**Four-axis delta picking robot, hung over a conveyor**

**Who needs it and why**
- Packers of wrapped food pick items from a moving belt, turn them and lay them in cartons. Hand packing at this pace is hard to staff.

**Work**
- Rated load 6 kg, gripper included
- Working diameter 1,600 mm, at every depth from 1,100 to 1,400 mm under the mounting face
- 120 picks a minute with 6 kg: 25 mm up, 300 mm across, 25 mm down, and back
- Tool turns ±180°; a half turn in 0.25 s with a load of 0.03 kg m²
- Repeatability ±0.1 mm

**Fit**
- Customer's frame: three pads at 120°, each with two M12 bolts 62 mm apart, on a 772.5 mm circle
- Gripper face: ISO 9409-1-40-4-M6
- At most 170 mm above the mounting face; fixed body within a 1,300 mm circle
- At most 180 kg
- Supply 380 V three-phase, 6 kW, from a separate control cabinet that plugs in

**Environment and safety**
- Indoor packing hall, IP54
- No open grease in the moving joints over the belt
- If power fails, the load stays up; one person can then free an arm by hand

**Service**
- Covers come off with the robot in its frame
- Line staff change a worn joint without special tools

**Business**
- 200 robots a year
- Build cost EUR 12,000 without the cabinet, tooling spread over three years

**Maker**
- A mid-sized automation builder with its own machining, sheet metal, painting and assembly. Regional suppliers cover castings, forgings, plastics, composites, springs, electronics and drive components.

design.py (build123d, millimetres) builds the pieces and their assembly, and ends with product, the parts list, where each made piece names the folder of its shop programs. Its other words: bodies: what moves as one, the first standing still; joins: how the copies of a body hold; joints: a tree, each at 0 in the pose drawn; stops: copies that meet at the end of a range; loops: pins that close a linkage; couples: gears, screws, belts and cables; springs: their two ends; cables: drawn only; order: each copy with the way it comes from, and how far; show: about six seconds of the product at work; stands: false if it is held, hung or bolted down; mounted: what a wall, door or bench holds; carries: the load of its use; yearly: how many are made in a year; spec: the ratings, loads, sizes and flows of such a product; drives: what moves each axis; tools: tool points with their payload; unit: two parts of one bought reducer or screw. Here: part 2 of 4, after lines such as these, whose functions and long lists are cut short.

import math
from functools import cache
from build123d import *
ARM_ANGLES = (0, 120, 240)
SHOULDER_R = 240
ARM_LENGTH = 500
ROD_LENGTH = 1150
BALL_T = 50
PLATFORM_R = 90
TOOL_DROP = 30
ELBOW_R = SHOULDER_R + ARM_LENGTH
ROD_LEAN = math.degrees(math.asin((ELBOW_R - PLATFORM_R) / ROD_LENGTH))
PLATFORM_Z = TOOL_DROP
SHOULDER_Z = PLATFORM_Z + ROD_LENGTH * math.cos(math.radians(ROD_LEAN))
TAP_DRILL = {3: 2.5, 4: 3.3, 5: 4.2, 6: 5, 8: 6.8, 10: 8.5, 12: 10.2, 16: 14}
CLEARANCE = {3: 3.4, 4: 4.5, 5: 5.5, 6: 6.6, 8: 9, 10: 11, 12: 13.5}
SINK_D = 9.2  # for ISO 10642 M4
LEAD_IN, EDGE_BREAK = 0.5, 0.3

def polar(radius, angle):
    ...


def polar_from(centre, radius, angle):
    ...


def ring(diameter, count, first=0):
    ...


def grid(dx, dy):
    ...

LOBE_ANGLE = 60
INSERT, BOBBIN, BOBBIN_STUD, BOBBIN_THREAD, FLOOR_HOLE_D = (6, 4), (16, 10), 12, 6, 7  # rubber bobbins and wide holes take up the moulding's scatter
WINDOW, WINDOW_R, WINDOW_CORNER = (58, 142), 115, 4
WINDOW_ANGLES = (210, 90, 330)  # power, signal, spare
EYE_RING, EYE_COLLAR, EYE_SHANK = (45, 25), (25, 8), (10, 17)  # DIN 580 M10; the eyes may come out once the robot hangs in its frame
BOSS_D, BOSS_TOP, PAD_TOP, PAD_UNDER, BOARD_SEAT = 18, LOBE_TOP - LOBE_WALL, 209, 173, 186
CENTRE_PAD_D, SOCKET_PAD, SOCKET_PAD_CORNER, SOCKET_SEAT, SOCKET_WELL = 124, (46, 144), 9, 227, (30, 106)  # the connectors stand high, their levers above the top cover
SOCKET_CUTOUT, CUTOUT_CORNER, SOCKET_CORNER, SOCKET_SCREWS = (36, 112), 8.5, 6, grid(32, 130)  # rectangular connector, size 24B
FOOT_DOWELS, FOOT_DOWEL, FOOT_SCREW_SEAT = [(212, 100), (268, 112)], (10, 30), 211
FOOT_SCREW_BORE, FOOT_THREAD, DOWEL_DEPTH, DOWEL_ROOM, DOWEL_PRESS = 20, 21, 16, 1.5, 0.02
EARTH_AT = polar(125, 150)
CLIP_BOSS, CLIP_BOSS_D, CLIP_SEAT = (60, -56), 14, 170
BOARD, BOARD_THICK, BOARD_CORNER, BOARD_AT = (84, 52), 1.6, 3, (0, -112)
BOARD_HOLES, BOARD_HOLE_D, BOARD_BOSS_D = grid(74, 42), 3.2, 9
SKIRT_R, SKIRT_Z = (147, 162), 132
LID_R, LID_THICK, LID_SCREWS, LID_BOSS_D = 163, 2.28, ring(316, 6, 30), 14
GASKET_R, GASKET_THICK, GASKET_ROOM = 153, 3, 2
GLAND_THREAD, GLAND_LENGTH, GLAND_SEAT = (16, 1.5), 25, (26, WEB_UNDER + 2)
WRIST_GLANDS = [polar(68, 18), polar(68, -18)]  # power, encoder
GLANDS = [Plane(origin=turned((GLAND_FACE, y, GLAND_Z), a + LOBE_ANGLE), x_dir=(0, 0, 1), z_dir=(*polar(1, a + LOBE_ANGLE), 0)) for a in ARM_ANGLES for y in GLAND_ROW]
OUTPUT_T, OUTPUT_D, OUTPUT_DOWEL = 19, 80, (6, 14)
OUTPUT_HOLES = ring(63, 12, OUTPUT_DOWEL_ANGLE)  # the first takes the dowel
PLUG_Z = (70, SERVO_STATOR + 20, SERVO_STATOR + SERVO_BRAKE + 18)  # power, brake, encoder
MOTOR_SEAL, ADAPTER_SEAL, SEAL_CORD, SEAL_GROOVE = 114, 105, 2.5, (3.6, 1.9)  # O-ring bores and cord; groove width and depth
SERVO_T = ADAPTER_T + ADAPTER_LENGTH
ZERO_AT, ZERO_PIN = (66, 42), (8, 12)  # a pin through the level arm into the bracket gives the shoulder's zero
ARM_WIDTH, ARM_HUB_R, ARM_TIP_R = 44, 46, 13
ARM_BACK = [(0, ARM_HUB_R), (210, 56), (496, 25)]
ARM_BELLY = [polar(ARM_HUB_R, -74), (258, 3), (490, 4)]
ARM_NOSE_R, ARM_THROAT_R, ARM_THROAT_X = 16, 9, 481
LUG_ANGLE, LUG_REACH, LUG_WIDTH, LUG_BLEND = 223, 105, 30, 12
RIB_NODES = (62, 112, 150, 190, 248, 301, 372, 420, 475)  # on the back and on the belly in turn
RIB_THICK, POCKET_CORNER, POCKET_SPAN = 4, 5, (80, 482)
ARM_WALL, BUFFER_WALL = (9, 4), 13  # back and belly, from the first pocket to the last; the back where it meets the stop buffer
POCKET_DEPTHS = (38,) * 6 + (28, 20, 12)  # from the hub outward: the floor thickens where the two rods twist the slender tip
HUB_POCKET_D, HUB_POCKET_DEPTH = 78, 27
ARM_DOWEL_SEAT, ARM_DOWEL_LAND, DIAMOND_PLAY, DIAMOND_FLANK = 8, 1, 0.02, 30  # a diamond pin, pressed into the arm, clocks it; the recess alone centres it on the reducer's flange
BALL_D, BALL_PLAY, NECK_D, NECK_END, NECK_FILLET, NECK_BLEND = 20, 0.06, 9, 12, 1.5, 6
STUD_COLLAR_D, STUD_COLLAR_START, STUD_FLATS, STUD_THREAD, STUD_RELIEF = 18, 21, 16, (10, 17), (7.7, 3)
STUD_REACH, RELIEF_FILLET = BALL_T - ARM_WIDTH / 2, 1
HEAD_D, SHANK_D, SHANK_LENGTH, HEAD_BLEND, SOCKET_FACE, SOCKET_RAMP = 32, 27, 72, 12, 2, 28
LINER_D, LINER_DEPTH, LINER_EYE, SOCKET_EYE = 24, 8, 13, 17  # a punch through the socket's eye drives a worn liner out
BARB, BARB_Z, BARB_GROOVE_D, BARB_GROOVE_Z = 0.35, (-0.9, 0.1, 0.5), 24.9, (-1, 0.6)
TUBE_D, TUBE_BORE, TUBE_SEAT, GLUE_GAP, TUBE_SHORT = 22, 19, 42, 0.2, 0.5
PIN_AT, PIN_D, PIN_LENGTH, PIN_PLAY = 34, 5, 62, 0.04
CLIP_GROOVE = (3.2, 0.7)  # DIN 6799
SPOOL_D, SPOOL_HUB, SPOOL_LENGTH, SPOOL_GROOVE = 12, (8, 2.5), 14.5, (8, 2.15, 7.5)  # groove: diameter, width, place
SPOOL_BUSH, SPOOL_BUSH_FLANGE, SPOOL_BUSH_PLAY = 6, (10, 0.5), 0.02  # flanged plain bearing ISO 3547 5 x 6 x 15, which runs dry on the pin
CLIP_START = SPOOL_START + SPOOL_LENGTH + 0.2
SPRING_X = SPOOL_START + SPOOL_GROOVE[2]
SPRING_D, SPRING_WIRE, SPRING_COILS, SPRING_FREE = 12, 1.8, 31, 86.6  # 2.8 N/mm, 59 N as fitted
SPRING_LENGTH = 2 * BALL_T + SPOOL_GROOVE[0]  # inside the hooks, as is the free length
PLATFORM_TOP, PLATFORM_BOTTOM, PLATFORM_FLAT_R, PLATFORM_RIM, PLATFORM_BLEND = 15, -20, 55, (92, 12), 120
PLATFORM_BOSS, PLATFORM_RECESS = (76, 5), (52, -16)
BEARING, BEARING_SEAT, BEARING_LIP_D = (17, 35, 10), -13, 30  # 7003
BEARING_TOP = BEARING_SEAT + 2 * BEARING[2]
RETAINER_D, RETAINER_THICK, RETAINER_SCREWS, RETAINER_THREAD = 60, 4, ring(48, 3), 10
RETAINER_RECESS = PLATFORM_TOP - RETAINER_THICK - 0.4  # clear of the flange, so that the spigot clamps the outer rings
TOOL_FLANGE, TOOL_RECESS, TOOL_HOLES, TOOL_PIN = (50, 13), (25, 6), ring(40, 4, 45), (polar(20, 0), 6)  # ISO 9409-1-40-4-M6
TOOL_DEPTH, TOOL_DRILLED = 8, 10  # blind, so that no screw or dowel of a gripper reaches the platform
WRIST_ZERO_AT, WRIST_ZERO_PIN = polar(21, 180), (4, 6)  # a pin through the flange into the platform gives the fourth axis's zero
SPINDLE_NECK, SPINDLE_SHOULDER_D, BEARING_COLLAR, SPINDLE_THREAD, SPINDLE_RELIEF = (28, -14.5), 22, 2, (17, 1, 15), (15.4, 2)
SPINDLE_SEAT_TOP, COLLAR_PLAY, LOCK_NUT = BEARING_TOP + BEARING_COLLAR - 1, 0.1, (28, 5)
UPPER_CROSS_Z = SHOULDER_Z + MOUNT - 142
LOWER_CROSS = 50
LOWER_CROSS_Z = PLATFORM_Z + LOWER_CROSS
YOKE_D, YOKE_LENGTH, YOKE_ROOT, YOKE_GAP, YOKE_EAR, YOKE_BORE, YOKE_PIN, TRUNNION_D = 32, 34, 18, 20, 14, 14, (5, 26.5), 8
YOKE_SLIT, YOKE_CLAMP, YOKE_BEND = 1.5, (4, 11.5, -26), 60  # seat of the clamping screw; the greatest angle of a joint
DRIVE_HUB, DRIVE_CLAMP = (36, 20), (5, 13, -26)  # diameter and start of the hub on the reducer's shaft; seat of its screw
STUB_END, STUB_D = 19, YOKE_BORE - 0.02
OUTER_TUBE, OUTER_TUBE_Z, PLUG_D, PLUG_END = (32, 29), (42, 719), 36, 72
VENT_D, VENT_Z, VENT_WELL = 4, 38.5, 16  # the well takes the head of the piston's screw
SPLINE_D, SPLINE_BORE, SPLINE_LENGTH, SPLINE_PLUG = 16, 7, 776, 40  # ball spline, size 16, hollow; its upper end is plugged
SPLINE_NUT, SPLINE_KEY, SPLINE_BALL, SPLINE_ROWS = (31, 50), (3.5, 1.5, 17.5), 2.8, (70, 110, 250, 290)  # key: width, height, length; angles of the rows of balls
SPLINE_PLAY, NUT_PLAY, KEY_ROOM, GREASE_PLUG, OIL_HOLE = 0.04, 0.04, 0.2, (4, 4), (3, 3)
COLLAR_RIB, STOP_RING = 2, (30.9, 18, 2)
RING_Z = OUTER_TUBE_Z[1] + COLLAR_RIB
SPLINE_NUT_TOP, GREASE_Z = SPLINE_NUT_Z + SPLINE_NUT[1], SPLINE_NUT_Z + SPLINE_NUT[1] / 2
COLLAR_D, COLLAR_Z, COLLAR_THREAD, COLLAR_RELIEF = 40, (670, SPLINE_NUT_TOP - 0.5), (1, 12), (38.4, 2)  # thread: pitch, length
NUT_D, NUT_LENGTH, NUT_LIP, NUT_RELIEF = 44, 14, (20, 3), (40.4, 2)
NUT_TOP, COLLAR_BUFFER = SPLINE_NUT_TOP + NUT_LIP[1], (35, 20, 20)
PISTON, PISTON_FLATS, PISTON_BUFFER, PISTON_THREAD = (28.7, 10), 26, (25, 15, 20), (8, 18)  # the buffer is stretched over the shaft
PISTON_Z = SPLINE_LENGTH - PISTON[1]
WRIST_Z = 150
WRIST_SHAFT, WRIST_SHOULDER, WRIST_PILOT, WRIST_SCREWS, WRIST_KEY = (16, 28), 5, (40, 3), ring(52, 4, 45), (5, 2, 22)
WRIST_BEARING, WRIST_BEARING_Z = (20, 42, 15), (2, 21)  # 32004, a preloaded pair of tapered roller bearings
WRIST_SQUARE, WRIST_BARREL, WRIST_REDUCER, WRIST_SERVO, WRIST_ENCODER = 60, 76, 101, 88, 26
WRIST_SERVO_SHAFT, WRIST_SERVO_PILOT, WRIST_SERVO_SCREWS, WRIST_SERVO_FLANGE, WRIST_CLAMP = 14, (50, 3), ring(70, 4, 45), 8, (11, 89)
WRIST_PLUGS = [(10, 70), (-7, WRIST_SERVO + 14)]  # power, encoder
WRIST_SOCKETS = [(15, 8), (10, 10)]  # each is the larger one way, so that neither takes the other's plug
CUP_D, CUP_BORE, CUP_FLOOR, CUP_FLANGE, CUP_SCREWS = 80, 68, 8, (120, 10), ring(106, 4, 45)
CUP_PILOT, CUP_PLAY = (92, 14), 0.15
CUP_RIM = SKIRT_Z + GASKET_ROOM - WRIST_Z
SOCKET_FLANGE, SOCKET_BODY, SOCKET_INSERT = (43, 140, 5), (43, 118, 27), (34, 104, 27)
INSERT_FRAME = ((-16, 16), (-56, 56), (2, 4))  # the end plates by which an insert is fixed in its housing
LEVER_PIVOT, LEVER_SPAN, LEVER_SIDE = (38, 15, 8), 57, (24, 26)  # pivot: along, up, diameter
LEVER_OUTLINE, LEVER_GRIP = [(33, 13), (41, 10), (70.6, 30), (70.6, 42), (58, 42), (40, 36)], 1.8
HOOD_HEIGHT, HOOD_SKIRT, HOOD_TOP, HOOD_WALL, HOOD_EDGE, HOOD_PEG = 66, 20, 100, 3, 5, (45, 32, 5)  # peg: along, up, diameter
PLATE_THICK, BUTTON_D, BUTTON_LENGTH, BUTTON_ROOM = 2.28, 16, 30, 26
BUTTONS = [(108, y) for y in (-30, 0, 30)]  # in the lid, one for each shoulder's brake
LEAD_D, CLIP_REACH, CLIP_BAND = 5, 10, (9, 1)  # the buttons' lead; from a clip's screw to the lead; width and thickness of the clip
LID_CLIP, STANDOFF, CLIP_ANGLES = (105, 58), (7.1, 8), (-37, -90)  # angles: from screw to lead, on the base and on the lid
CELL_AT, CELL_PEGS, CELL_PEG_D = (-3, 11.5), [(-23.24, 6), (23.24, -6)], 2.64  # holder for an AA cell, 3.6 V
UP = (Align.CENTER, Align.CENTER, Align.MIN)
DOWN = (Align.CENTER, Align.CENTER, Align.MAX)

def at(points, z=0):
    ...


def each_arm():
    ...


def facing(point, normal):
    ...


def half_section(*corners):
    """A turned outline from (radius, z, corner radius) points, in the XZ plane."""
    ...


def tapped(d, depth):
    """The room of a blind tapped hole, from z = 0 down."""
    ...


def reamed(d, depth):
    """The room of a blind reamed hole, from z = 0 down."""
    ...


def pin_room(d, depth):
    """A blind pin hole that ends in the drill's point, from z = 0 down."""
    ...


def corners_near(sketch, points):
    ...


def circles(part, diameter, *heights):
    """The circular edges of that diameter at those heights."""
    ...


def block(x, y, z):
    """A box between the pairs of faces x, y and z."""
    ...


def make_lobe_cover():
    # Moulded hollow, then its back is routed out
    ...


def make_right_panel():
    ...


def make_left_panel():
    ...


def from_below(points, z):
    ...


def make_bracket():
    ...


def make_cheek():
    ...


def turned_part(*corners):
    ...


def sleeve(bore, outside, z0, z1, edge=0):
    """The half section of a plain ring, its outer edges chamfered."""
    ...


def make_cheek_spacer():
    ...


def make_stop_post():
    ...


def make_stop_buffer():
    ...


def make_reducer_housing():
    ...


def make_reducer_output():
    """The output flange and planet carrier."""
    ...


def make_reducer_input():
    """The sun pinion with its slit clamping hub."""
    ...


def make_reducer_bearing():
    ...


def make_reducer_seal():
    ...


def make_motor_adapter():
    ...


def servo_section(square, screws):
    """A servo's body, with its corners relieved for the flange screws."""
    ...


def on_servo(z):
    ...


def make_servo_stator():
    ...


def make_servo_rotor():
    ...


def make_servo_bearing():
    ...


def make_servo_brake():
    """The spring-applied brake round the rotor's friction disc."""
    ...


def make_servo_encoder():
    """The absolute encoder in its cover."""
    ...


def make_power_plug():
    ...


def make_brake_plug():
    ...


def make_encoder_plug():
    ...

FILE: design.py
# ---------------------------------------------------------------- arms, rods and platform

def arc_height(arc, x):
    """The height at x of the arc through three points."""
    edge = Edge.make_three_point_arc(*arc)
    return edge.arc_center.Y + math.sqrt(edge.radius**2 - (x - edge.arc_center.X) ** 2)


@cache
def arm_outline():
    elbow = (ARM_LENGTH, 0)
    nose, chin = (ARM_LENGTH + ARM_TIP_R, arc_height(ARM_BACK, ARM_LENGTH + ARM_TIP_R)), polar_from(elbow, ARM_TIP_R, 210)
    throat = (ARM_THROAT_X, arc_height(ARM_BELLY, ARM_THROAT_X))
    with BuildSketch() as outline:
        with BuildLine():
            ThreePointArc(*ARM_BACK[:2], nose)
            Line(nose, polar_from(elbow, ARM_TIP_R, 0))
            ThreePointArc(polar_from(elbow, ARM_TIP_R, 0), polar_from(elbow, ARM_TIP_R, 270), chin)
            Line(chin, throat)
            ThreePointArc(throat, *ARM_BELLY[1::-1])
            ThreePointArc(ARM_BELLY[0], (-ARM_HUB_R, 0), ARM_BACK[0])
        make_face()
        SlotCenterPoint(polar((LUG_REACH - LUG_WIDTH / 2) / 2, LUG_ANGLE), polar(LUG_REACH - LUG_WIDTH / 2, LUG_ANGLE), LUG_WIDTH)
        fillet(corners_near(outline, [nose]), ARM_NOSE_R)
        fillet(corners_near(outline, [throat]), ARM_THROAT_R)
        root = math.degrees(math.asin(LUG_WIDTH / 2 / ARM_HUB_R))
        fillet(corners_near(outline, [polar(ARM_HUB_R, LUG_ANGLE + side * root) for side in (-1, 1)]), LUG_BLEND)
    return outline.sketch


def inside_wall(arc, x, inset=0):
    """The point at x on the inner face of the arm's back or belly, or that much further in."""
    (first, last), (thick, thin) = POCKET_SPAN, ARM_WALL
    wall = thick + (thin - thick) * (x - first) / (last - first) + inset
    return x, arc_height(arc, x) + (wall if arc is ARM_BELLY else -wall)


@cache
def arm_pockets():
    """The triangles between the zigzag ribs, their corners rounded, from the hub outward."""
    nodes = [inside_wall(ARM_BELLY if k % 2 else ARM_BACK, x) for k, x in enumerate(RIB_NODES)]
    first, last = POCKET_SPAN
    middle = (first + last) / 2
    back, belly = [Edge.make_three_point_arc(*[inside_wall(arc, x, POCKET_CORNER) for x in (first, middle, last)]) for arc in (ARM_BACK, ARM_BELLY)]
    with BuildSketch() as cores:
        with Locations((middle, 0)):
            Rectangle(last - first - 2 * POCKET_CORNER, 4 * ARM_HUB_R)
        with Locations(back.arc_center):
            Circle(back.radius, mode=Mode.INTERSECT)
        with Locations(belly.arc_center):
            Circle(belly.radius, mode=Mode.SUBTRACT)
        with Locations((0, arc_height(ARM_BACK, RIB_NODES[1]) - BUFFER_WALL - POCKET_CORNER)):
            Rectangle(RIB_NODES[2], ARM_HUB_R, align=(Align.MIN, Align.MIN), mode=Mode.SUBTRACT)
        for a, b in zip(nodes, nodes[1:]):
            SlotCenterPoint(((a[0] + b[0]) / 2, (a[1] + b[1]) / 2), b, RIB_THICK + 2 * POCKET_CORNER, mode=Mode.SUBTRACT)
    return [Face(core.outer_wire().offset_2d(POCKET_CORNER)) for core in cores.faces().sort_by(Axis.X) if core.area > 20]


def make_upper_arm():
    half, recess = ARM_WIDTH / 2, ARM_WIDTH / 2 - OUTPUT_T
    with BuildPart() as arm:
        extrude(arm_outline(), half, both=True)
        for pocket, depth in zip(arm_pockets(), POCKET_DEPTHS, strict=True):
            extrude(Pos(0, 0, half) * pocket, depth, dir=(0, 0, -1), mode=Mode.SUBTRACT)
        with Locations((0, 0, half)):
            Hole(HUB_POCKET_D / 2, HUB_POCKET_DEPTH)
        with from_below([(0, 0)], -half):
            Hole(OUTPUT_D / 2, recess)
        chamfer(circles(arm, OUTPUT_D, -half), LEAD_IN)
        with at(OUTPUT_HOLES[1:], half):
            Hole(CLEARANCE[6] / 2)
        with from_below(OUTPUT_HOLES[:1], -OUTPUT_T):
            add(reamed(OUTPUT_DOWEL[0] - DOWEL_PRESS, ARM_DOWEL_SEAT), mode=Mode.SUBTRACT)
        with at([(ARM_LENGTH, 0)], half):
            Hole(STUD_THREAD[0] / 2)
        with at([ZERO_AT], half):
            Hole(ZERO_PIN[0] / 2)
    return arm.part


def stud_section(stock=0):
    """The ball stud's half section, with that much stock on the ball: its centre at the origin, the thread toward -z."""
    ball, neck, collar, (thread, length), (relief, width) = BALL_D / 2 + stock, NECK_D / 2, STUD_COLLAR_D / 2, STUD_THREAD, STUD_RELIEF
    nape, end = (neck, -math.sqrt(ball**2 - neck**2)), -STUD_REACH - length
    with BuildSketch(Plane.XZ) as section:
        with BuildLine():
            ThreePointArc((0, ball), (ball, 0), nape)
            Polyline(nape, (neck, -NECK_END), (collar, -STUD_COLLAR_START), (collar, -STUD_REACH), (relief / 2, -STUD_REACH), (relief / 2, -STUD_REACH - width),
                     (thread / 2, -STUD_REACH - width), (thread / 2, end + 1), (thread / 2 - 1, end), (0, end), (0, ball))
        make_face()
        fillet(corners_near(section, [nape]), NECK_FILLET)
        fillet(corners_near(section, [(neck, -NECK_END)]), NECK_BLEND)
        fillet(corners_near(section, [(relief / 2, -STUD_REACH), (relief / 2, -STUD_REACH - width)]), RELIEF_FILLET)
    return section.sketch


def make_ball_stud():
    with BuildPart() as stud:
        revolve(stud_section(), Axis.Z)
        for side in (-1, 1):
            add(Pos(side * (STUD_FLATS + BALL_D) / 2, 0) * block((-BALL_D / 2, BALL_D / 2), (-BALL_D, BALL_D), (-STUD_REACH, -NECK_END)), mode=Mode.SUBTRACT)
    return stud.part


def socket_section():
    """The socket as turned: the ball's centre at the origin, the rod toward +z."""
    head, shank, bore = HEAD_D / 2, SHANK_D / 2, (TUBE_D + GLUE_GAP) / 2
    neck = (shank, math.sqrt(head**2 - shank**2))
    with BuildSketch(Plane.XZ) as section:
        with BuildLine():
            ThreePointArc((0, -head), (head, 0), neck)
            Polyline(neck, (shank, SHANK_LENGTH - 1), (shank - 1, SHANK_LENGTH), (bore + LEAD_IN, SHANK_LENGTH), (bore, SHANK_LENGTH - LEAD_IN), (bore, TUBE_SEAT), (0, TUBE_SEAT), (0, -head))
        make_face()
        fillet(corners_near(section, [neck]), HEAD_BLEND)
    return section.sketch


def make_socket():
    with BuildPart() as socket:
        revolve(socket_section(), Axis.Z)
        with BuildSketch(Plane.YZ):
            Polygon((SOCKET_FACE, -HEAD_D), (HEAD_D, -HEAD_D), (HEAD_D, SOCKET_RAMP + HEAD_D - SOCKET_FACE), (SOCKET_FACE, SOCKET_RAMP), align=None)
        extrude(amount=HEAD_D, both=True, mode=Mode.SUBTRACT)
        with Locations(facing((0, SOCKET_FACE, 0), (0, 1, 0))):
            CounterBoreHole(SOCKET_EYE / 2, LINER_D / 2, SOCKET_FACE + LINER_DEPTH, HEAD_D)
        with Locations(facing((0, BARB_GROOVE_Z[0], 0), (0, 1, 0))):
            Cylinder(BARB_GROOVE_D / 2, BARB_GROOVE_Z[1] - BARB_GROOVE_Z[0], align=UP, mode=Mode.SUBTRACT)
        with Locations(facing((0, 0, PIN_AT), (1, 0, 0))):
            Cylinder(PIN_D / 2, HEAD_D, mode=Mode.SUBTRACT)
    return socket.part


def liner_section():
    """The liner opens toward +z; the barb round its mouth, sloped both ways, springs into the socket's groove."""
    seat, outer, eye = (BALL_D + BALL_PLAY) / 2, LINER_D / 2, LINER_EYE / 2
    lip = (eye, -math.sqrt(seat**2 - eye**2))
    with BuildSketch(Plane.XZ) as section:
        with BuildLine():
            ThreePointArc(lip, polar(seat, -20), (seat, 0))
            Polyline((seat, 0), (seat, SOCKET_FACE - LEAD_IN), (seat + LEAD_IN, SOCKET_FACE), (outer, SOCKET_FACE), (outer, BARB_Z[2]), (outer + BARB, BARB_Z[1]), (outer, BARB_Z[0]),
                     (outer, LEAD_IN - LINER_DEPTH), (outer - LEAD_IN, -LINER_DEPTH), (eye, -LINER_DEPTH), lip)
        make_face()
    return section.sketch


def make_liner():
    with BuildPart() as liner:
        revolve(liner_section(), Axis.Z)
    return liner.part


def make_rod_tube():
    """Short of both seats: the bonding jig sets the rod's length."""
    return turned_part(*sleeve(TUBE_BORE, TUBE_D, TUBE_SEAT + TUBE_SHORT, ROD_LENGTH - TUBE_SEAT - TUBE_SHORT))


def make_spring_pin():
    """A slip fit in the socket, kept by a spool and a clip at each end."""
    r, end, (groove, width) = (PIN_D - PIN_PLAY) / 2, PIN_LENGTH / 2, CLIP_GROOVE
    half = [(r, CLIP_START), (groove / 2, CLIP_START), (groove / 2, CLIP_START + width), (r, CLIP_START + width), (r, end - LEAD_IN), (r - LEAD_IN, end), (0, end)]
    return turned_part(*[(x, -z) for x, z in half[::-1]], *half)


def make_spool():
    (groove, width, place), (hub, shoulder), r, bore = SPOOL_GROOVE, SPOOL_HUB, SPOOL_D / 2, SPOOL_BUSH / 2
    return turned_part((bore, 0), (hub / 2, 0), (hub / 2, shoulder), (r, shoulder + r - hub / 2), (r, place - width / 2), (groove / 2, place - width / 2),
                       (groove / 2, place + width / 2), (r, place + width / 2), (r, SPOOL_LENGTH - 1), (r - 1, SPOOL_LENGTH), (bore, SPOOL_LENGTH))


def make_spool_bush():
    """As it sits in the spool, its flange toward the socket."""
    (flange, thick), r, bore = SPOOL_BUSH_FLANGE, SPOOL_BUSH / 2, (PIN_D + SPOOL_BUSH_PLAY) / 2
    return turned_part((bore, -thick), (flange / 2, -thick), (flange / 2, 0), (r, 0), (r, SPOOL_LENGTH - 0.3), (r - 0.2, SPOOL_LENGTH), (bore, SPOOL_LENGTH))


def make_spring():
    return turned_part(*sleeve(SPRING_D - 2 * SPRING_WIRE, SPRING_D, 0, SPRING_LENGTH))


def platform_section():
    """The platform as turned, before its three lobes are cut."""
    (rim, rim_r), (boss, boss_height) = PLATFORM_RIM, PLATFORM_BOSS
    recess, seat, under, (room, ceiling) = RETAINER_RECESS, BEARING[1] / 2, PLATFORM_BOTTOM + boss_height, PLATFORM_RECESS
    return half_section((BEARING_LIP_D / 2, ceiling), (room / 2, ceiling), (room / 2, PLATFORM_BOTTOM), (boss / 2, PLATFORM_BOTTOM), (boss / 2, under), (PLATFORM_FLAT_R, under),
                        (rim + rim_r, 1 - rim_r, rim_r - 1), (rim + rim_r, rim_r - 1, rim_r - 1),
                        (PLATFORM_FLAT_R, PLATFORM_TOP), (RETAINER_D / 2 + 0.25, PLATFORM_TOP), (RETAINER_D / 2 + 0.25, recess), (seat + LEAD_IN, recess), (seat, recess - LEAD_IN),
                        (seat, BEARING_SEAT), (BEARING_LIP_D / 2, BEARING_SEAT))


def platform_outline():
    with BuildSketch() as outline:
        with each_arm():
            Rectangle(sum(PLATFORM_RIM) + 10, ARM_WIDTH, align=(Align.MIN, Align.CENTER))
        fillet(outline.vertices().sort_by_distance((0, 0, 0))[:3], PLATFORM_BLEND)
    return outline.sketch


def make_platform():
    with BuildPart() as platform:
        revolve(platform_section(), Axis.Z)
        extrude(platform_outline(), -PLATFORM_BOTTOM, both=True, mode=Mode.INTERSECT)
        with each_arm(), Locations(facing((PLATFORM_R, 0, 0), (0, 1, 0))):
            Cylinder(STUD_THREAD[0] / 2, ARM_WIDTH, mode=Mode.SUBTRACT)
        with at(RETAINER_SCREWS, RETAINER_RECESS):
            add(tapped(4, RETAINER_THREAD), mode=Mode.SUBTRACT)
        with from_below([WRIST_ZERO_AT], PLATFORM_RECESS[1]):
            add(pin_room(*WRIST_ZERO_PIN), mode=Mode.SUBTRACT)
    return platform.part


def cross_hole(d, z):
    """A hole along x through the axis."""
    return Solid.make_cylinder(d / 2, 2 * YOKE_D, facing((-YOKE_D, 0, z), (1, 0, 0)))


def make_spindle():
    (flange, thick), (recess, depth), (neck, neck_top), (thread, _, thread_top), (relief, width) = TOOL_FLANGE, TOOL_RECESS, SPINDLE_NECK, SPINDLE_THREAD, SPINDLE_RELIEF
    face, seat, seat_top, end = -TOOL_DROP, BEARING[0] / 2, SPINDLE_SEAT_TOP, LOWER_CROSS - STUB_END
    with BuildPart() as spindle:
        revolve(half_section((0, face + depth), (recess / 2, face + depth), (recess / 2, face + LEAD_IN), (recess / 2 + LEAD_IN, face), (flange / 2 - LEAD_IN, face), (flange / 2, face + LEAD_IN),
                             (flange / 2, face + thick), (neck / 2, face + thick), (neck / 2, neck_top), (SPINDLE_SHOULDER_D / 2, neck_top), (SPINDLE_SHOULDER_D / 2, BEARING_SEAT), (seat, BEARING_SEAT),
                             (seat, seat_top - LEAD_IN), (seat - LEAD_IN, seat_top), (relief / 2, seat_top), (relief / 2, seat_top + width), (thread / 2, seat_top + width), (thread / 2, thread_top - 1), (thread / 2 - 1, thread_top), (STUB_D / 2, thread_top),
                             (STUB_D / 2, end - LEAD_IN), (STUB_D / 2 - LEAD_IN, end), (0, end)), Axis.Z)
        with from_below(TOOL_HOLES, face):
            CounterBoreHole(TAP_DRILL[6] / 2, 3, TOOL_DEPTH, TOOL_DRILLED)
        with from_below([TOOL_PIN[0]], face):
            add(pin_room(TOOL_PIN[1], TOOL_DEPTH), mode=Mode.SUBTRACT)
        with from_below([WRIST_ZERO_AT], face):
            Hole(WRIST_ZERO_PIN[0] / 2, thick)
        add(cross_hole(YOKE_PIN[0], LOWER_CROSS - YOKE_PIN[1]), mode=Mode.SUBTRACT)
    return spindle.part


def make_bearing_collar():
    return turned_part(*sleeve(BEARING[0] + COLLAR_PLAY, SPINDLE_SHOULDER_D, 0, BEARING_COLLAR))


def make_retainer():
    bore, spigot, under = BEARING_LIP_D / 2, BEARING[1] / 2 - 0.03, PLATFORM_TOP - RETAINER_THICK
    with BuildPart() as retainer:
        revolve(half_section((bore, BEARING_TOP), (spigot - LEAD_IN, BEARING_TOP), (spigot, BEARING_TOP + LEAD_IN), (spigot, under), (RETAINER_D / 2, under), (RETAINER_D / 2, PLATFORM_TOP), (bore, PLATFORM_TOP)), Axis.Z)
        with at(RETAINER_SCREWS, PLATFORM_TOP):
            CounterSinkHole(CLEARANCE[4] / 2, SINK_D / 2, RETAINER_THICK, 90)
    return retainer.part


# ---------------------------------------------------------------- fourth axis

@cache
def fork():
    """The ears of a universal joint's half: the cross at the origin, the ears on x, their root toward -z."""
    with BuildPart() as ears:
        with BuildSketch(Plane.YZ):
            Circle(YOKE_EAR / 2)
            Rectangle(YOKE_EAR, YOKE_ROOT, align=(Align.CENTER, Align.MAX))
            Circle(TRUNNION_D / 2 + 0.02, mode=Mode.SUBTRACT)
        extrude(amount=YOKE_D, both=True)
        Box(YOKE_GAP, YOKE_D, 2 * YOKE_ROOT, mode=Mode.SUBTRACT)
        Cylinder(YOKE_D / 2, 2 * YOKE_LENGTH, mode=Mode.INTERSECT)
    return ears.part


def make_clamping_yoke():
    """The slit hub grips its stub without play; the cross pin clocks it and bears the pull."""
    with BuildPart() as half:
        add(fork())
        revolve(half_section((YOKE_BORE / 2, -YOKE_ROOT), (YOKE_BORE / 2, LEAD_IN - YOKE_LENGTH), (YOKE_BORE / 2 + LEAD_IN, -YOKE_LENGTH), (YOKE_D / 2 - 1, -YOKE_LENGTH), (YOKE_D / 2, 1 - YOKE_LENGTH), (YOKE_D / 2, -YOKE_ROOT)), Axis.Z)
        add(cross_hole(YOKE_PIN[0], -YOKE_PIN[1]), mode=Mode.SUBTRACT)
        add(block((-YOKE_SLIT / 2, YOKE_SLIT / 2), (0, YOKE_D), (-YOKE_LENGTH, -YOKE_ROOT)), mode=Mode.SUBTRACT)
        with Locations(facing((YOKE_D / 2, *YOKE_CLAMP[1:]), (1, 0, 0))):
            CounterBoreHole(CLEARANCE[5] / 2, 4.5, YOKE_D / 2 - YOKE_CLAMP[0], YOKE_D / 2)
            Hole(2.5, YOKE_D)
    return half.part


def make_drive_yoke():
    """The slit hub grips the whole of the reducer's shaft and bears against its shoulder; the key clocks it."""
    (width, height, _), (hub, start), (x, y, z) = WRIST_KEY, DRIVE_HUB, DRIVE_CLAMP
    bore, end = WRIST_SHAFT[0] / 2, UPPER_CROSS_Z - SHOULDER_Z - WRIST_Z + WRIST_SHOULDER
    with BuildPart() as half:
        add(fork())
        revolve(half_section((bore, -YOKE_ROOT), (bore, end + LEAD_IN), (bore + LEAD_IN, end), (hub / 2 - 1, end), (hub / 2, end + 1), (hub / 2, -start), (YOKE_D / 2, -YOKE_ROOT)), Axis.Z)
        add(block((-width / 2, width / 2), (-bore - height - 0.3, 0), (end, -YOKE_ROOT)), mode=Mode.SUBTRACT)
        add(block((-YOKE_SLIT / 2, YOKE_SLIT / 2), (0, hub), (end, -YOKE_ROOT)), mode=Mode.SUBTRACT)
        with Locations(facing((hub / 2, y, z), (1, 0, 0))):
            CounterBoreHole(CLEARANCE[6] / 2, 5.25, hub / 2 - x, hub / 2)
            Hole(3, hub)
    return half.part


def make_cross():
    with BuildPart() as cross:
        Box(YOKE_GAP - 0.1, YOKE_GAP - 0.1, YOKE_EAR - 2)
        chamfer(cross.edges().filter_by(Axis.Z), 4)
        Cylinder(TRUNNION_D / 2, YOKE_D - 1.5, rotation=(90, 0, 0))
        Cylinder(TRUNNION_D / 2, YOKE_D - 1.5, rotation=(0, 90, 0))
    return cross.part


def stub_corners():
    """The end of a shaft that is pinned in a yoke's hub."""
    return [(0, STUB_END), (STUB_D / 2 - LEAD_IN, STUB_END), (STUB_D / 2, STUB_END + LEAD_IN), (STUB_D / 2, YOKE_LENGTH)]


def make_tube_plug():
    bore, floor = (OUTER_TUBE[0] + GLUE_GAP) / 2, OUTER_TUBE_Z[0]
    with BuildPart() as plug:
        revolve(half_section(*stub_corners(), (PLUG_D / 2 - 1, YOKE_LENGTH), (PLUG_D / 2, YOKE_LENGTH + 1), (PLUG_D / 2, PLUG_END), (bore + LEAD_IN, PLUG_END), (bore, PLUG_END - LEAD_IN), (bore, floor), (0, floor)), Axis.Z)
        add(cross_hole(YOKE_PIN[0], YOKE_PIN[1]), mode=Mode.SUBTRACT)
        add(cross_hole(VENT_D, VENT_Z), mode=Mode.SUBTRACT)  # lets the air under the piston out, and water
        with Locations((0, 0, floor)):
            Hole(VENT_WELL / 2, floor - VENT_Z + VENT_D / 4)
    return plug.part


def make_outer_tube():
    return turned_part(*sleeve(OUTER_TUBE[1], OUTER_TUBE[0], *OUTER_TUBE_Z))


def collar_section():
    """The rib parts the seat of the tube from that of the spline's nut."""
    r, bore, (low, top), (relief, width), end = COLLAR_D / 2, (OUTER_TUBE[0] + GLUE_GAP) / 2, COLLAR_Z, COLLAR_RELIEF, COLLAR_Z[1] - COLLAR_THREAD[1]
    seat, rib = (SPLINE_NUT[0] + NUT_PLAY) / 2, OUTER_TUBE[1] / 2
    return half_section((bore, low + LEAD_IN), (bore + LEAD_IN, low), (r - 1, low), (r, low + 1), (r, end - width), (relief / 2, end - width), (relief / 2, end), (r, end), (r, top - 1), (r - 1, top),
                        (seat + LEAD_IN, top), (seat, top - LEAD_IN), (seat, RING_Z), (rib, RING_Z), (rib, OUTER_TUBE_Z[1]), (bore, OUTER_TUBE_Z[1]))


def make_collar():
    """The keyway runs through; beside the tube the adhesive fills it. The nut is greased through the plugged hole."""
    width, height, _ = SPLINE_KEY
    with BuildPart() as collar:
        revolve(collar_section(), Axis.Z)
        add(block((0, SPLINE_NUT[0] / 2 + height + KEY_ROOM), (-width / 2, width / 2), COLLAR_Z), mode=Mode.SUBTRACT)
        with Locations(facing((-COLLAR_D / 2, 0, GREASE_Z), (-1, 0, 0))):
            Hole(GREASE_PLUG[0] / 2, COLLAR_D / 2)
    return collar.part


def ball_rows():
    return at([polar(SPLINE_D / 2 + SPLINE_BALL / 4, a) for a in SPLINE_ROWS])


def make_spline_shaft():
    """Its supplier turns both journals, drills the pin hole square to the grooves and taps the tip."""
    r, journal = SPLINE_D / 2, STUB_D / 2
    with BuildPart() as shaft:
        revolve(half_section(*stub_corners(), (r, YOKE_LENGTH), (r, PISTON_Z), (journal, PISTON_Z), (journal, SPLINE_LENGTH - LEAD_IN), (journal - LEAD_IN, SPLINE_LENGTH), (0, SPLINE_LENGTH)), Axis.Z)
        with ball_rows():
            Cylinder(SPLINE_BALL / 2, SPLINE_LENGTH, align=UP, mode=Mode.SUBTRACT)
        with Locations((0, 0, SPLINE_LENGTH)):
            CounterBoreHole(SPLINE_BORE / 2, PISTON_THREAD[0] / 2, PISTON_THREAD[1], SPLINE_LENGTH - SPLINE_PLUG)
        add(cross_hole(YOKE_PIN[0], YOKE_PIN[1]), mode=Mode.SUBTRACT)
    return shaft.part


def make_spline_nut():
    (outside, length), (width, height, key) = SPLINE_NUT, SPLINE_KEY
    with BuildPart() as nut:
        revolve(half_section(*sleeve(SPLINE_D + SPLINE_PLAY, outside, 0, length, LEAD_IN)), Axis.Z)
        with ball_rows():
            Cylinder((SPLINE_BALL - SPLINE_PLAY) / 2, length, align=UP)
        with BuildSketch(Plane.YZ.offset(outside / 2 + height)), Locations((0, length / 2)):
            SlotOverall(key, width, rotation=90)
        extrude(amount=-2 * height)
        with Locations(facing((-outside / 2, 0, length / 2), (-1, 0, 0))):
            Hole(OIL_HOLE[0] / 2, OIL_HOLE[1])
    return nut.part


def make_stop_ring():
    """It keeps the piston's buffer off the seal of the spline's nut."""
    return washer(STOP_RING[1], STOP_RING[0], STOP_RING[2])


def make_collar_nut():
    """Knurled; its lip clamps the spline's nut and takes the pull at the end of the stroke."""
    r, bore, low, lip, (relief, width) = NUT_D / 2, COLLAR_D / 2, NUT_TOP - NUT_LENGTH, NUT_LIP[0] / 2, NUT_RELIEF
    return turned_part((bore, low), *sleeve(COLLAR_D, NUT_D, low, NUT_TOP, LEAD_IN)[1:-1], (lip, NUT_TOP), (lip, SPLINE_NUT_TOP),
                       (relief / 2, SPLINE_NUT_TOP), (relief / 2, SPLINE_NUT_TOP - width), (bore, SPLINE_NUT_TOP - width))


def piston_outline():
    with BuildSketch() as outline:
        Circle(PISTON[0] / 2)
        Rectangle(PISTON[0] + 1, PISTON_FLATS, mode=Mode.INTERSECT)
    return outline.sketch


def make_piston():
    """It steadies the shaft's tip in the tube and carries no torque; air passes its flats."""
    with BuildPart() as piston:
        extrude(piston_outline(), PISTON[1])
        chamfer(piston.edges().group_by(Axis.Z)[0] + piston.edges().group_by(Axis.Z)[-1], LEAD_IN)
        Hole(YOKE_BORE / 2)
    return piston.part

def make_drive_cup():
    (flange, thick), seat, outer, bore, pilot = CUP_FLANGE, PAD_TOP - WRIST_Z, CUP_D / 2, CUP_BORE / 2, WRIST_PILOT[0] / 2
    spigot, step, top = (CUP_PILOT[0] - CUP_PLAY) / 2, seat - CUP_PILOT[1], seat + thick
    with BuildPart() as cup:
        revolve(half_section((pilot, -CUP_FLOOR), (bore, -CUP_FLOOR), (bore, CUP_RIM), (outer - 1, CUP_RIM), (outer, CUP_RIM + 1), (outer, step), (spigot - 1, step), (spigot, step + 1), (spigot, seat),
                             (flange / 2, seat), (flange / 2, top), (bore + 1, top), (bore, top - 1), (bore, 0), (pilot + LEAD_IN, 0), (pilot, -LEAD_IN)), Axis.Z)
        with at(CUP_SCREWS, top):
            Hole(CLEARANCE[6] / 2, thick)
        with at(WRIST_SCREWS):
            Hole(CLEARANCE[5] / 2, CUP_FLOOR)
    return cup.part


def make_wrist_reducer():
    (bore, outside, width), (front, back) = WRIST_BEARING, WRIST_BEARING_Z
    with BuildPart() as housing:
        Cylinder(WRIST_SQUARE / 2, WRIST_BARREL, align=UP)
        Cylinder(WRIST_PILOT[0] / 2, WRIST_PILOT[1], align=DOWN)
        with BuildSketch(Plane.XY.offset(WRIST_BARREL)):
            RectangleRounded(WRIST_SQUARE, WRIST_SQUARE, 4)
        extrude(amount=WRIST_REDUCER - WRIST_BARREL)
        revolve(half_section((0, -WRIST_PILOT[1]), (bore / 2 + 0.05, -WRIST_PILOT[1]), (bore / 2 + 0.05, front), (outside / 2, front), (outside / 2, front + width), (18, front + width), (18, back),
                             (outside / 2, back), (outside / 2, back + width), (24, back + width), (24, 70), (17.05, 70), (17.05, WRIST_REDUCER - 4), (WRIST_SERVO_PILOT[0] / 2, WRIST_REDUCER - 4),
                             (WRIST_SERVO_PILOT[0] / 2, WRIST_REDUCER), (0, WRIST_REDUCER)), Axis.Z, mode=Mode.SUBTRACT)
        with from_below(WRIST_SCREWS, 0):
            Hole(2.5, 11)
        with at(WRIST_SERVO_SCREWS, WRIST_REDUCER):
            Hole(2.5, 12)
        with Locations(facing((WRIST_CLAMP[0], WRIST_SQUARE / 2, WRIST_CLAMP[1]), (0, 1, 0))):
            Hole(4, WRIST_SQUARE / 2)
    return housing.part


def make_wrist_output():
    """The keyed shaft and planet carrier."""
    (shaft, length), (width, height, key), (bore, _, bearing) = WRIST_SHAFT, WRIST_KEY, WRIST_BEARING
    end, journal, carrier = -WRIST_SHOULDER - length, bore / 2 - 0.02, WRIST_BEARING_Z[1] + bearing + 0.1
    with BuildPart() as output:
        revolve(half_section((0, end), (shaft / 2 - LEAD_IN, end), (shaft / 2, end + LEAD_IN), (shaft / 2, -WRIST_SHOULDER), (journal, -WRIST_SHOULDER), (journal, carrier),
                             (13, carrier), (13, carrier + 2), (23, carrier + 2), (23, 50), (0, 50)), Axis.Z)
        with at(ring(27, 3), 50):
            Cylinder(9.8, 14, align=UP)
        with BuildSketch(Plane.XZ), Locations((0, end + length / 2)):
            SlotOverall(key, width, rotation=90)
        extrude(amount=shaft / 2 + height)
    return output.part


def make_wrist_bearing():
    return turned_part(*sleeve(WRIST_BEARING[0], WRIST_BEARING[1], 0, WRIST_BEARING[2], LEAD_IN))


def make_wrist_input():
    """The sun pinion with its slit clamping hub."""
    bore, top, (x, z) = WRIST_SERVO_SHAFT / 2, WRIST_REDUCER - 5, WRIST_CLAMP
    with BuildPart() as hub:
        revolve(half_section((0, 51), (3.3, 51), (3.3, 70.1), (17, 70.1), (17, top), (bore, top), (bore, WRIST_REDUCER - 28), (0, WRIST_REDUCER - 28)), Axis.Z)
        add(block((0, 20), (-0.5, 0.5), (z - 8, top)), mode=Mode.SUBTRACT)
        with Locations(facing((x, 17, z), (0, 1, 0))):
            CounterBoreHole(CLEARANCE[4] / 2, 3.75, 12, 17)
            Hole(2, 34)
    return hub.part


def make_wrist_servo():
    with BuildPart() as case:
        with BuildSketch():
            RectangleRounded(WRIST_SQUARE, WRIST_SQUARE, 4)
            with at(WRIST_SERVO_SCREWS):
                Circle(CLEARANCE[5] / 2, mode=Mode.SUBTRACT)
        extrude(amount=WRIST_SERVO_FLANGE)
        extrude(servo_section(WRIST_SQUARE, WRIST_SERVO_SCREWS), WRIST_SERVO + WRIST_ENCODER)
        Cylinder(WRIST_SERVO_PILOT[0] / 2, WRIST_SERVO_PILOT[1], align=DOWN)
        revolve(half_section((0, -3), (7.55, -3), (7.55, 14), (16, 14), (16, WRIST_SERVO - 14), (7.55, WRIST_SERVO - 14), (7.55, WRIST_SERVO + 12), (0, WRIST_SERVO + 12)), Axis.Z, mode=Mode.SUBTRACT)
        for (y, z), (width, height) in zip(WRIST_PLUGS, WRIST_SOCKETS):
            with Locations((WRIST_SQUARE / 2, y, z)):
                add(block((0, 12), (-width / 2, width / 2), (-height / 2, height / 2)))
                add(block((4, 6), (-2, 2), (height / 2, height / 2 + 0.5)))
    return case.part


def make_wrist_rotor():
    shaft = WRIST_SERVO_SHAFT / 2
    return turned_part((0, -27), (shaft, -27), (shaft, -3), (7.5, -3), (7.5, 14.1), (15.5, 14.1), (15.5, WRIST_SERVO - 14.1), (7.5, WRIST_SERVO - 14.1), (7.5, WRIST_SERVO + 10), (0, WRIST_SERVO + 10))


def wrist_plug(width, height):
    """A hood over a socket of the servo; its latch springs over the socket's nose."""
    y, z = width / 2, height / 2
    with BuildPart() as plug:
        add(block((1, 18), (-y - 2, y + 2), (-14, z + 1.3)))
        chamfer(plug.edges().filter_by(Axis.Y).group_by(Axis.X)[-1], 2)
        add(block((0, 12), (-y - 0.05, y + 0.05), (-z - 0.05, z + 0.05)), mode=Mode.SUBTRACT)
        add(block((3.95, 6.5), (-2.1, 2.1), (0, z + 2)), mode=Mode.SUBTRACT)
        with Locations((0, -4, 0), (0, 4, 0)):
            add(block((0, 12), (-0.4, 0.4), (0, z + 2)), mode=Mode.SUBTRACT)
    return plug.part


def make_wrist_power_plug():
    return wrist_plug(*WRIST_SOCKETS[0])


def make_wrist_encoder_plug():
    return wrist_plug(*WRIST_SOCKETS[1])


# ---------------------------------------------------------------- electrical fittings

def make_connector_housing():
    with BuildPart() as housing:
        with BuildSketch():
            RectangleRounded(*SOCKET_FLANGE[:2], 5)
            with at(SOCKET_SCREWS):
                Circle(CLEARANCE[4] / 2, mode=Mode.SUBTRACT)
        extrude(amount=SOCKET_FLANGE[2])
        with BuildSketch():
            RectangleRounded(*SOCKET_BODY[:2], 5)
        extrude(amount=SOCKET_BODY[2])
        with BuildSketch():
            RectangleRounded(*SOCKET_INSERT[:2], SOCKET_CORNER)
        extrude(amount=SOCKET_BODY[2], mode=Mode.SUBTRACT)
        add(block(*INSERT_FRAME), mode=Mode.SUBTRACT)
        with Locations(Pos(), Rot(0, 0, 180)):
            add(locking_lever())
    return housing.part


def locking_lever():
    """A stirrup round one end of the housing; it opens outward, above the top cover."""
    (y, z, pivot), (inside, outside), (end, low), (_, high) = LEVER_PIVOT, LEVER_SIDE, *LEVER_OUTLINE[2:4]
    with BuildPart() as lever:
        with BuildSketch(Plane.YZ.offset(inside)):
            Polygon(*LEVER_OUTLINE, align=None)
            SlotCenterPoint((HOOD_PEG[0] - 4, HOOD_PEG[1]), HOOD_PEG[:2], HOOD_PEG[2], mode=Mode.SUBTRACT)
        extrude(amount=outside - inside)
        with Locations(facing((SOCKET_BODY[0] / 2, y, z), (1, 0, 0))):
            Cylinder(pivot / 2, (LEVER_SPAN - SOCKET_BODY[0]) / 2, align=UP)
        add(block((0, outside), (end - LEVER_GRIP, end), (low, high)))
        mirror(about=Plane.YZ)
    return lever.part


def make_connector_hood():
    """The levers hook over its four pegs."""
    (width, length, foot), (y, z, peg) = SOCKET_BODY, HOOD_PEG
    side = [(length / 2, foot), (length / 2, foot + HOOD_SKIRT), (HOOD_TOP / 2, foot + HOOD_HEIGHT)]
    with BuildPart() as hood:
        with BuildSketch(Plane.YZ):
            Polygon(*side, *[(-a, b) for a, b in side[::-1]], align=None)
        extrude(amount=width / 2, both=True)
        fillet([e for e in hood.edges() if e.center().Z > foot and (e.center().Z > foot + HOOD_SKIRT or abs(e.center().X) > 1)], HOOD_EDGE)
        offset(amount=-HOOD_WALL, openings=hood.faces().sort_by(Axis.Z)[0])
        with Locations(*[facing((i * width / 2, j * y, z), (i, 0, 0)) for i, j in grid(2, 2)]):
            Cylinder(peg / 2, (LEVER_SPAN - width) / 2, align=UP)
    return hood.part


def connector_insert(face):
    """An insert's body, its face at that height, with the keyway that polarises it."""
    with BuildPart() as insert:
        with BuildSketch(Plane.XY.offset(-SOCKET_INSERT[2])):
            RectangleRounded(*SOCKET_INSERT[:2], SOCKET_CORNER)
        extrude(amount=SOCKET_INSERT[2] + face)
        add(block(*INSERT_FRAME))
        add(block((-1.5, 1.5), (SOCKET_INSERT[1] / 2 - 4, SOCKET_INSERT[1]), (face - 8, face)), mode=Mode.SUBTRACT)
    return insert.part


def make_power_insert():
    """Pins, as the live side is the cable's; the signal insert has sockets on another grid, so neither hood fits the other's place."""
    face = SOCKET_BODY[2] - 14
    with BuildPart() as insert:
        add(connector_insert(face))
        with Locations((0, 0, face)), GridLocations(14, 7.2, 2, 12):
            Cylinder(1.25, 10, align=UP)
    return insert.part


def make_signal_insert():
    face = SOCKET_BODY[2] - 4
    with BuildPart() as insert:
        add(connector_insert(face))
        with Locations((0, 0, face)), GridLocations(6, 5.3, 4, 16):
            Hole(1, 8)
    return insert.part


def service_plate_outline():
    with BuildSketch() as plate:
        RectangleRounded(*SOCKET_FLANGE[:2], 5)
        with at(SOCKET_SCREWS):
            Circle(CLEARANCE[4] / 2, mode=Mode.SUBTRACT)
    return plate.sketch


def make_service_plate():
    """It shuts the spare third cut-out, bedded in sealant."""
    with BuildPart() as plate:
        extrude(service_plate_outline(), PLATE_THICK)
    return plate.part


def make_release_button():
    return turned_part((0, -BUTTON_LENGTH), (6.5, -BUTTON_LENGTH), (6.5, -16), (BUTTON_D / 2, -16), (BUTTON_D / 2, 0), (9.5, 0), (9.5, 2), (6, 2), (6, 4, 1), (0, 4))


def make_brake_board():
    with BuildPart() as board:
        with BuildSketch():
            RectangleRounded(*BOARD, BOARD_CORNER)
            with at(BOARD_HOLES):
                Circle(BOARD_HOLE_D / 2, mode=Mode.SUBTRACT)
            with Locations(CELL_AT), at(CELL_PEGS):
                Circle(CELL_PEG_D / 2, mode=Mode.SUBTRACT)
        extrude(amount=BOARD_THICK)
    return board.part


def lid_outline():
    with BuildSketch() as lid:
        Circle(LID_R)
        Circle(CUP_BORE / 2, mode=Mode.SUBTRACT)
        with at(LID_SCREWS):
            Circle(CLEARANCE[4] / 2, mode=Mode.SUBTRACT)
        with at(BUTTONS):
            Circle(BUTTON_D / 2 + 0.1, mode=Mode.SUBTRACT)
        with Locations(LID_CLIP):
            Circle(STANDOFF[0] / 2, mode=Mode.SUBTRACT)
    return lid.sketch


def make_box_lid():
    with BuildPart() as lid:
        extrude(lid_outline(), LID_THICK)
    return lid.part


def make_lid_gasket():
    """Drawn free; the lid seats on the skirt when it has squeezed a third of it, there and at the drive cup."""
    with BuildPart() as gasket:
        with BuildSketch():
            Circle(GASKET_R)
            Circle(CUP_BORE / 2, mode=Mode.SUBTRACT)
            with at(BUTTONS):
                Circle(BUTTON_ROOM / 2, mode=Mode.SUBTRACT)
            with Locations(LID_CLIP):
                Circle(STANDOFF[0] / 2 + 1, mode=Mode.SUBTRACT)
        extrude(amount=GASKET_THICK)
    return gasket.part


def make_lead_clip():
    """A loop clip as it is screwed down: the screw on z, the lead along y."""
    (width, band), r = CLIP_BAND, LEAD_D / 2
    with BuildPart() as clip:
        with BuildSketch(Plane.XZ):
            with Locations((-width / 2, 0)):
                Rectangle(CLIP_REACH + width / 2, 2 * band, align=(Align.MIN, Align.MIN))
            with Locations((CLIP_REACH, r + band)):
                Circle(r + band)
                Circle(r, mode=Mode.SUBTRACT)
        extrude(amount=width / 2, both=True)
        Hole(CLEARANCE[4] / 2)
    return clip.part


def make_earth_lug():
    with BuildPart() as lug:
        with BuildSketch():
            Circle(5)
            Rectangle(20, 5, align=(Align.MIN, Align.CENTER))
            Circle(2.65, mode=Mode.SUBTRACT)
        extrude(amount=1)
        with Locations(facing((11, 0, 2.8), (1, 0, 0))):
            Cylinder(2.7, 10, align=UP)
    return lug.part


# ---------------------------------------------------------------- standard parts

STOP_WASHER, PISTON_WASHER, FLOOR_WASHER = (11, 34, 3), (8.4, 24, 2), (5.3, 15, 1.2)  # ISO 7094, ISO 7093
CAP_HEAD = {3: (5.5, 2.5), 4: (7, 3), 5: (8.5, 4), 6: (10, 5), 8: (13, 6), 10: (16, 8), 12: (18, 10)}  # head, key


def key_socket(across, z, depth):
    return Solid.extrude(Face(Wire.make_polygon([(*p, z) for p in ring(across / math.cos(math.pi / 6), 6)])), (0, 0, -depth))


def shank(d, length):
    tip = min(0.1 * d, 0.6)
    return [(0, -length), (d / 2 - tip, -length), (d / 2, tip - length)]


@cache
def cap_screw(d, length):
    head, key = CAP_HEAD[d]
    with BuildPart() as screw:
        revolve(half_section(*shank(d, length), (d / 2, 0), (head / 2, 0), (head / 2, 0.9 * d), (head / 2 - 0.1 * d, d), (0, d)), Axis.Z)
        add(key_socket(key, d, 0.55 * d), mode=Mode.SUBTRACT)
    return screw.part


@cache
def sunk_screw(d, length):
    with BuildPart() as screw:
        revolve(half_section(*shank(d, length), (d / 2, -0.62 * d), (1.12 * d, 0), (0, 0)), Axis.Z)
        add(key_socket(2.5, 0, 0.44 * d), mode=Mode.SUBTRACT)
    return screw.part


@cache
def set_screw(d, length):
    with BuildPart() as screw:
        revolve(half_section(*shank(d, length), (d / 2, 0), (0, 0)), Axis.Z)
        add(key_socket(d / 2, 0, 0.39 * d), mode=Mode.SUBTRACT)
    return screw.part


@cache
def button_screw(d, length):
    head, height = 1.75 * d if d > 5 else 1.9 * d, 0.55 * d
    with BuildPart() as screw:
        revolve(half_section(*shank(d, length), (d / 2, 0), (head / 2, 0), (head / 2, 0.15 * height), (0.453 * head, 0.4 * height), (0.2 * head, height), (0, height)), Axis.Z)
        add(key_socket(CAP_HEAD[d][1] - (2 if d > 8 else 1), height, 0.6 * height), mode=Mode.SUBTRACT)
    return screw.part


def washer(bore, outside, thick):
    return turned_part(*sleeve(bore, outside, 0, thick))


def lifting_eye():
    (outside, inside), (collar, height) = EYE_RING, EYE_COLLAR
    with BuildPart() as eye:
        revolve(half_section(*shank(*EYE_SHANK), (EYE_SHANK[0] / 2, 0), (collar / 2, 0), (collar / 2, 3), (collar / 2 - 4, height), (0, height)), Axis.Z)
        with Locations(Pos(0, 0, outside / 2 + LEAD_IN) * Rot(90, 0, 0)):
            Torus((outside + inside) / 4, (outside - inside) / 4)
    return eye.part


def bobbin():
    """A rubber mount under z = 0, with a stud above and a thread below."""
    r, height = BOBBIN[0] / 2, BOBBIN[1]
    return turned_part((0, BOBBIN_STUD), (2, BOBBIN_STUD), (2.5, BOBBIN_STUD - LEAD_IN), (2.5, 0), (r, 0), (r, 1 - height), (r - 1, -height), (2.5, -height), (2.5, BOBBIN_THREAD - height), (0, BOBBIN_THREAD - height))


def dowel(d, length):
    return turned_part(*sleeve(0, d, 0, length, min(0.1 * d, 0.6)))


def diamond_pin(d, length, seat, land):
    """Its round shank runs from z = 0 to seat; the head above bears on two lands, on y, and gives way along x."""
    r, head, edge, slope = d / 2, (d - DIAMOND_PLAY) / 2, min(0.1 * d, 0.6), math.tan(math.radians(DIAMOND_FLANK))
    apex = math.sqrt(head**2 - (land / 2) ** 2) + land / 2 / slope
    with BuildPart() as pin:
        revolve(half_section((0, 0), (r - edge, 0), (r, edge), (r, seat), (head, seat), (head, length - edge), (head - edge, length), (0, length)), Axis.Z)
        with BuildSketch(Plane.XY.offset(seat)):
            Circle(d)
            Polygon((apex * slope, 0), (0, apex), (-apex * slope, 0), (0, -apex), align=None, mode=Mode.SUBTRACT)
        extrude(amount=length - seat, mode=Mode.SUBTRACT)
    return pin.part


def coiled_pin(d, length):
    return turned_part(*sleeve(0.6 * d, d, 0, length, 0.1 * d))


def lock_nut():
    (outside, height), bore = LOCK_NUT, SPINDLE_THREAD[0]
    with BuildPart() as nut:
        revolve(half_section(*sleeve(bore, outside, 0, height, 1.5)), Axis.Z)
        with PolarLocations(outside / 2, 4):
            Box(4, 4, 2 * height, mode=Mode.SUBTRACT)
    return nut.part


def gland():
    d, top = GLAND_THREAD[0], GLAND_LENGTH
    with BuildPart() as body:
        revolve(half_section((0, -8), (d / 2, -8), (d / 2, 0), (7.6, 0), (7.6, 5.5), (10.6, 5.5), (10.6, top - 6), (10, top - 4.5), (7.6, top), (0, top)), Axis.Z)
        add(key_socket(19, 3.5, 3.5))
        Hole(5.1)
    return body.part


def thin_nut(d, across, height):
    with BuildPart() as nut:
        add(key_socket(across, height, height))
        revolve(half_section(*sleeve(d, across + 4, 0, height, 2)), Axis.Z, mode=Mode.INTERSECT)
    return nut.part


def e_clip():
    with BuildPart() as clip:
        with BuildSketch():
            Circle(3.5)
            Circle(CLIP_GROOVE[0] / 2, mode=Mode.SUBTRACT)
            Rectangle(4, 2.7, align=(Align.MIN, Align.CENTER), mode=Mode.SUBTRACT)
        extrude(amount=0.6)
    return clip.part


def o_ring(bore):
    with BuildPart() as seal:
        with BuildSketch(Plane.XZ), Locations(((bore + SEAL_CORD) / 2, 0)):
            Circle(SEAL_CORD / 2)
        revolve(axis=Axis.Z)
    return seal.part


# ---------------------------------------------------------------- places

HEAD = Pos(0, 0, SHOULDER_Z)
ARMS = [HEAD * Rot(0, 0, a) for a in ARM_ANGLES]
LOBES = [arm * Rot(0, 0, LOBE_ANGLE) for arm in ARMS]
WINDOWS = [HEAD * Rot(0, 0, a) * Pos(WINDOW_R, 0, SOCKET_SEAT) for a in WINDOW_ANGLES]
FLIP = Rot(180, 0, 0)
WRIST, PLATFORM = HEAD * Pos(0, 0, WRIST_Z), Pos(0, 0, PLATFORM_Z)
WRIST_SERVO_PLACE = WRIST * Pos(0, 0, WRIST_REDUCER)
UPPER_CROSS, LOWER_CROSS_PLACE = Pos(0, 0, UPPER_CROSS_Z), Pos(0, 0, LOWER_CROSS_Z)
INNER, OUTER = UPPER_CROSS * Rot(0, 0, 90) * FLIP, LOWER_CROSS_PLACE * Rot(0, 0, 90)
CLAMPING_YOKES, DRIVE_YOKE = [INNER * FLIP, OUTER * FLIP, LOWER_CROSS_PLACE], UPPER_CROSS * Rot(0, 180, 0)
BOARD_PLACE = HEAD * Pos(*BOARD_AT, BOARD_SEAT) * FLIP
ACROSS = Rot(0, 90, 0)


def motor_way(t):
    """On each shoulder axis at t: z toward the motor, y up."""
    return [arm * Location(Plane(origin=(SHOULDER_R, t, 0), x_dir=(-1, 0, 0), z_dir=(0, 1, 0))) for arm in ARMS]


def arm_way(t):
    """On each shoulder axis at t: z away from the motor, y up."""
    return [arm * Location(Plane(origin=(SHOULDER_R, t, 0), x_dir=(1, 0, 0), z_dir=(0, -1, 0))) for arm in ARMS]


def spread(places, points, z=0):
    return [place * Pos(p[0], p[1], z) for place in places for p in points]


def ball_place(side, lower):
    """At a ball of the first arm: z along the rod, y toward the other rod of the pair."""
    along = Vector(*polar(1, 90 - ROD_LEAN)[:1], 0, polar(1, 90 - ROD_LEAN)[1]) * (1 if lower else -1)
    centre = (PLATFORM_R, side * BALL_T, PLATFORM_Z) if lower else (ELBOW_R, side * BALL_T, SHOULDER_Z)
    return Location(Plane(origin=centre, x_dir=Vector(0, -side, 0).cross(along), z_dir=along))


SOCKETS = [Rot(0, 0, a) * ball_place(side, lower) for a in ARM_ANGLES for side in (-1, 1) for lower in (False, True)]
PINS = [place * Pos(0, 0, PIN_AT) * ACROSS for place in SOCKETS]
PIN_ENDS = [pin * end for pin in PINS for end in (Pos(), FLIP)]
SPRINGS = [SOCKETS[4 * arm + end] * Pos(side * SPRING_X, -SPOOL_GROOVE[0] / 2, PIN_AT) * Rot(-90, 0, 90) for arm in range(3) for end in range(2) for side in (1, -1)]
PLUGS = [[servo * on_servo(z) for servo in motor_way(SERVO_T)] for z in PLUG_Z]
WRIST_PLUG_PLACES = [WRIST_SERVO_PLACE * Pos(WRIST_SQUARE / 2, y, z) for y, z in WRIST_PLUGS]
GLAND_PLACES = [HEAD * Location(plane) for plane in GLANDS] + [HEAD * Pos(*p, GLAND_SEAT[1]) * FLIP for p in WRIST_GLANDS]
LID = HEAD * Pos(0, 0, SKIRT_Z - LID_THICK)
EARTH = HEAD * Pos(*EARTH_AT, BOARD_SEAT) * Rot(0, 0, 240) * FLIP
LEAD_CLIPS = [HEAD * Pos(*CLIP_BOSS, CLIP_SEAT) * Rot(0, 0, CLIP_ANGLES[0]) * FLIP, LID * Pos(*LID_CLIP, STANDOFF[1]) * Rot(0, 0, CLIP_ANGLES[1])]


if __name__ == "__main__":
    lobe_cover, right_panel, left_panel, bracket, cheek, cheek_spacer = make_lobe_cover(), make_right_panel(), make_left_panel(), make_bracket(), make_cheek(), make_cheek_spacer()
    stop_post, stop_buffer, motor_adapter, upper_arm = make_stop_post(), make_stop_buffer(), make_motor_adapter(), make_upper_arm()
    reducer_housing, reducer_output, reducer_input, reducer_bearing, reducer_seal = make_reducer_housing(), make_reducer_output(), make_reducer_input(), make_reducer_bearing(), make_reducer_seal()
    servo_stator, servo_rotor, servo_bearing, servo_brake, servo_encoder = make_servo_stator(), make_servo_rotor(), make_servo_bearing(), make_servo_brake(), make_servo_encoder()
    power_plug, brake_plug, encoder_plug, cable_gland, lead_clip = make_power_plug(), make_brake_plug(), make_encoder_plug(), gland(), make_lead_clip()
    ball_stud, socket, liner, rod_tube, spring_pin, spool, spring = make_ball_stud(), make_socket(), make_liner(), make_rod_tube(), make_spring_pin(), make_spool(), make_spring()
    clamping_yoke, cross, wrist_bearing, spool_bush = make_clamping_yoke(), make_cross(), make_wrist_bearing(), make_spool_bush()
    connector_housing, connector_hood, release_button = make_connector_housing(), make_connector_hood(), make_release_button()
    foot_dowel, arm_dowel, yoke_pin, clip = dowel(*FOOT_DOWEL), diamond_pin(*OUTPUT_DOWEL, ARM_DOWEL_SEAT, ARM_DOWEL_LAND), coiled_pin(YOKE_PIN[0], 30), e_clip()
    motor_seal, adapter_seal = o_ring(MOTOR_SEAL), o_ring(ADAPTER_SEAL)
    stop_washer, floor_washer, button_nut = washer(*STOP_WASHER), washer(*FLOOR_WASHER), thin_nut(BUTTON_D, 19, 4)
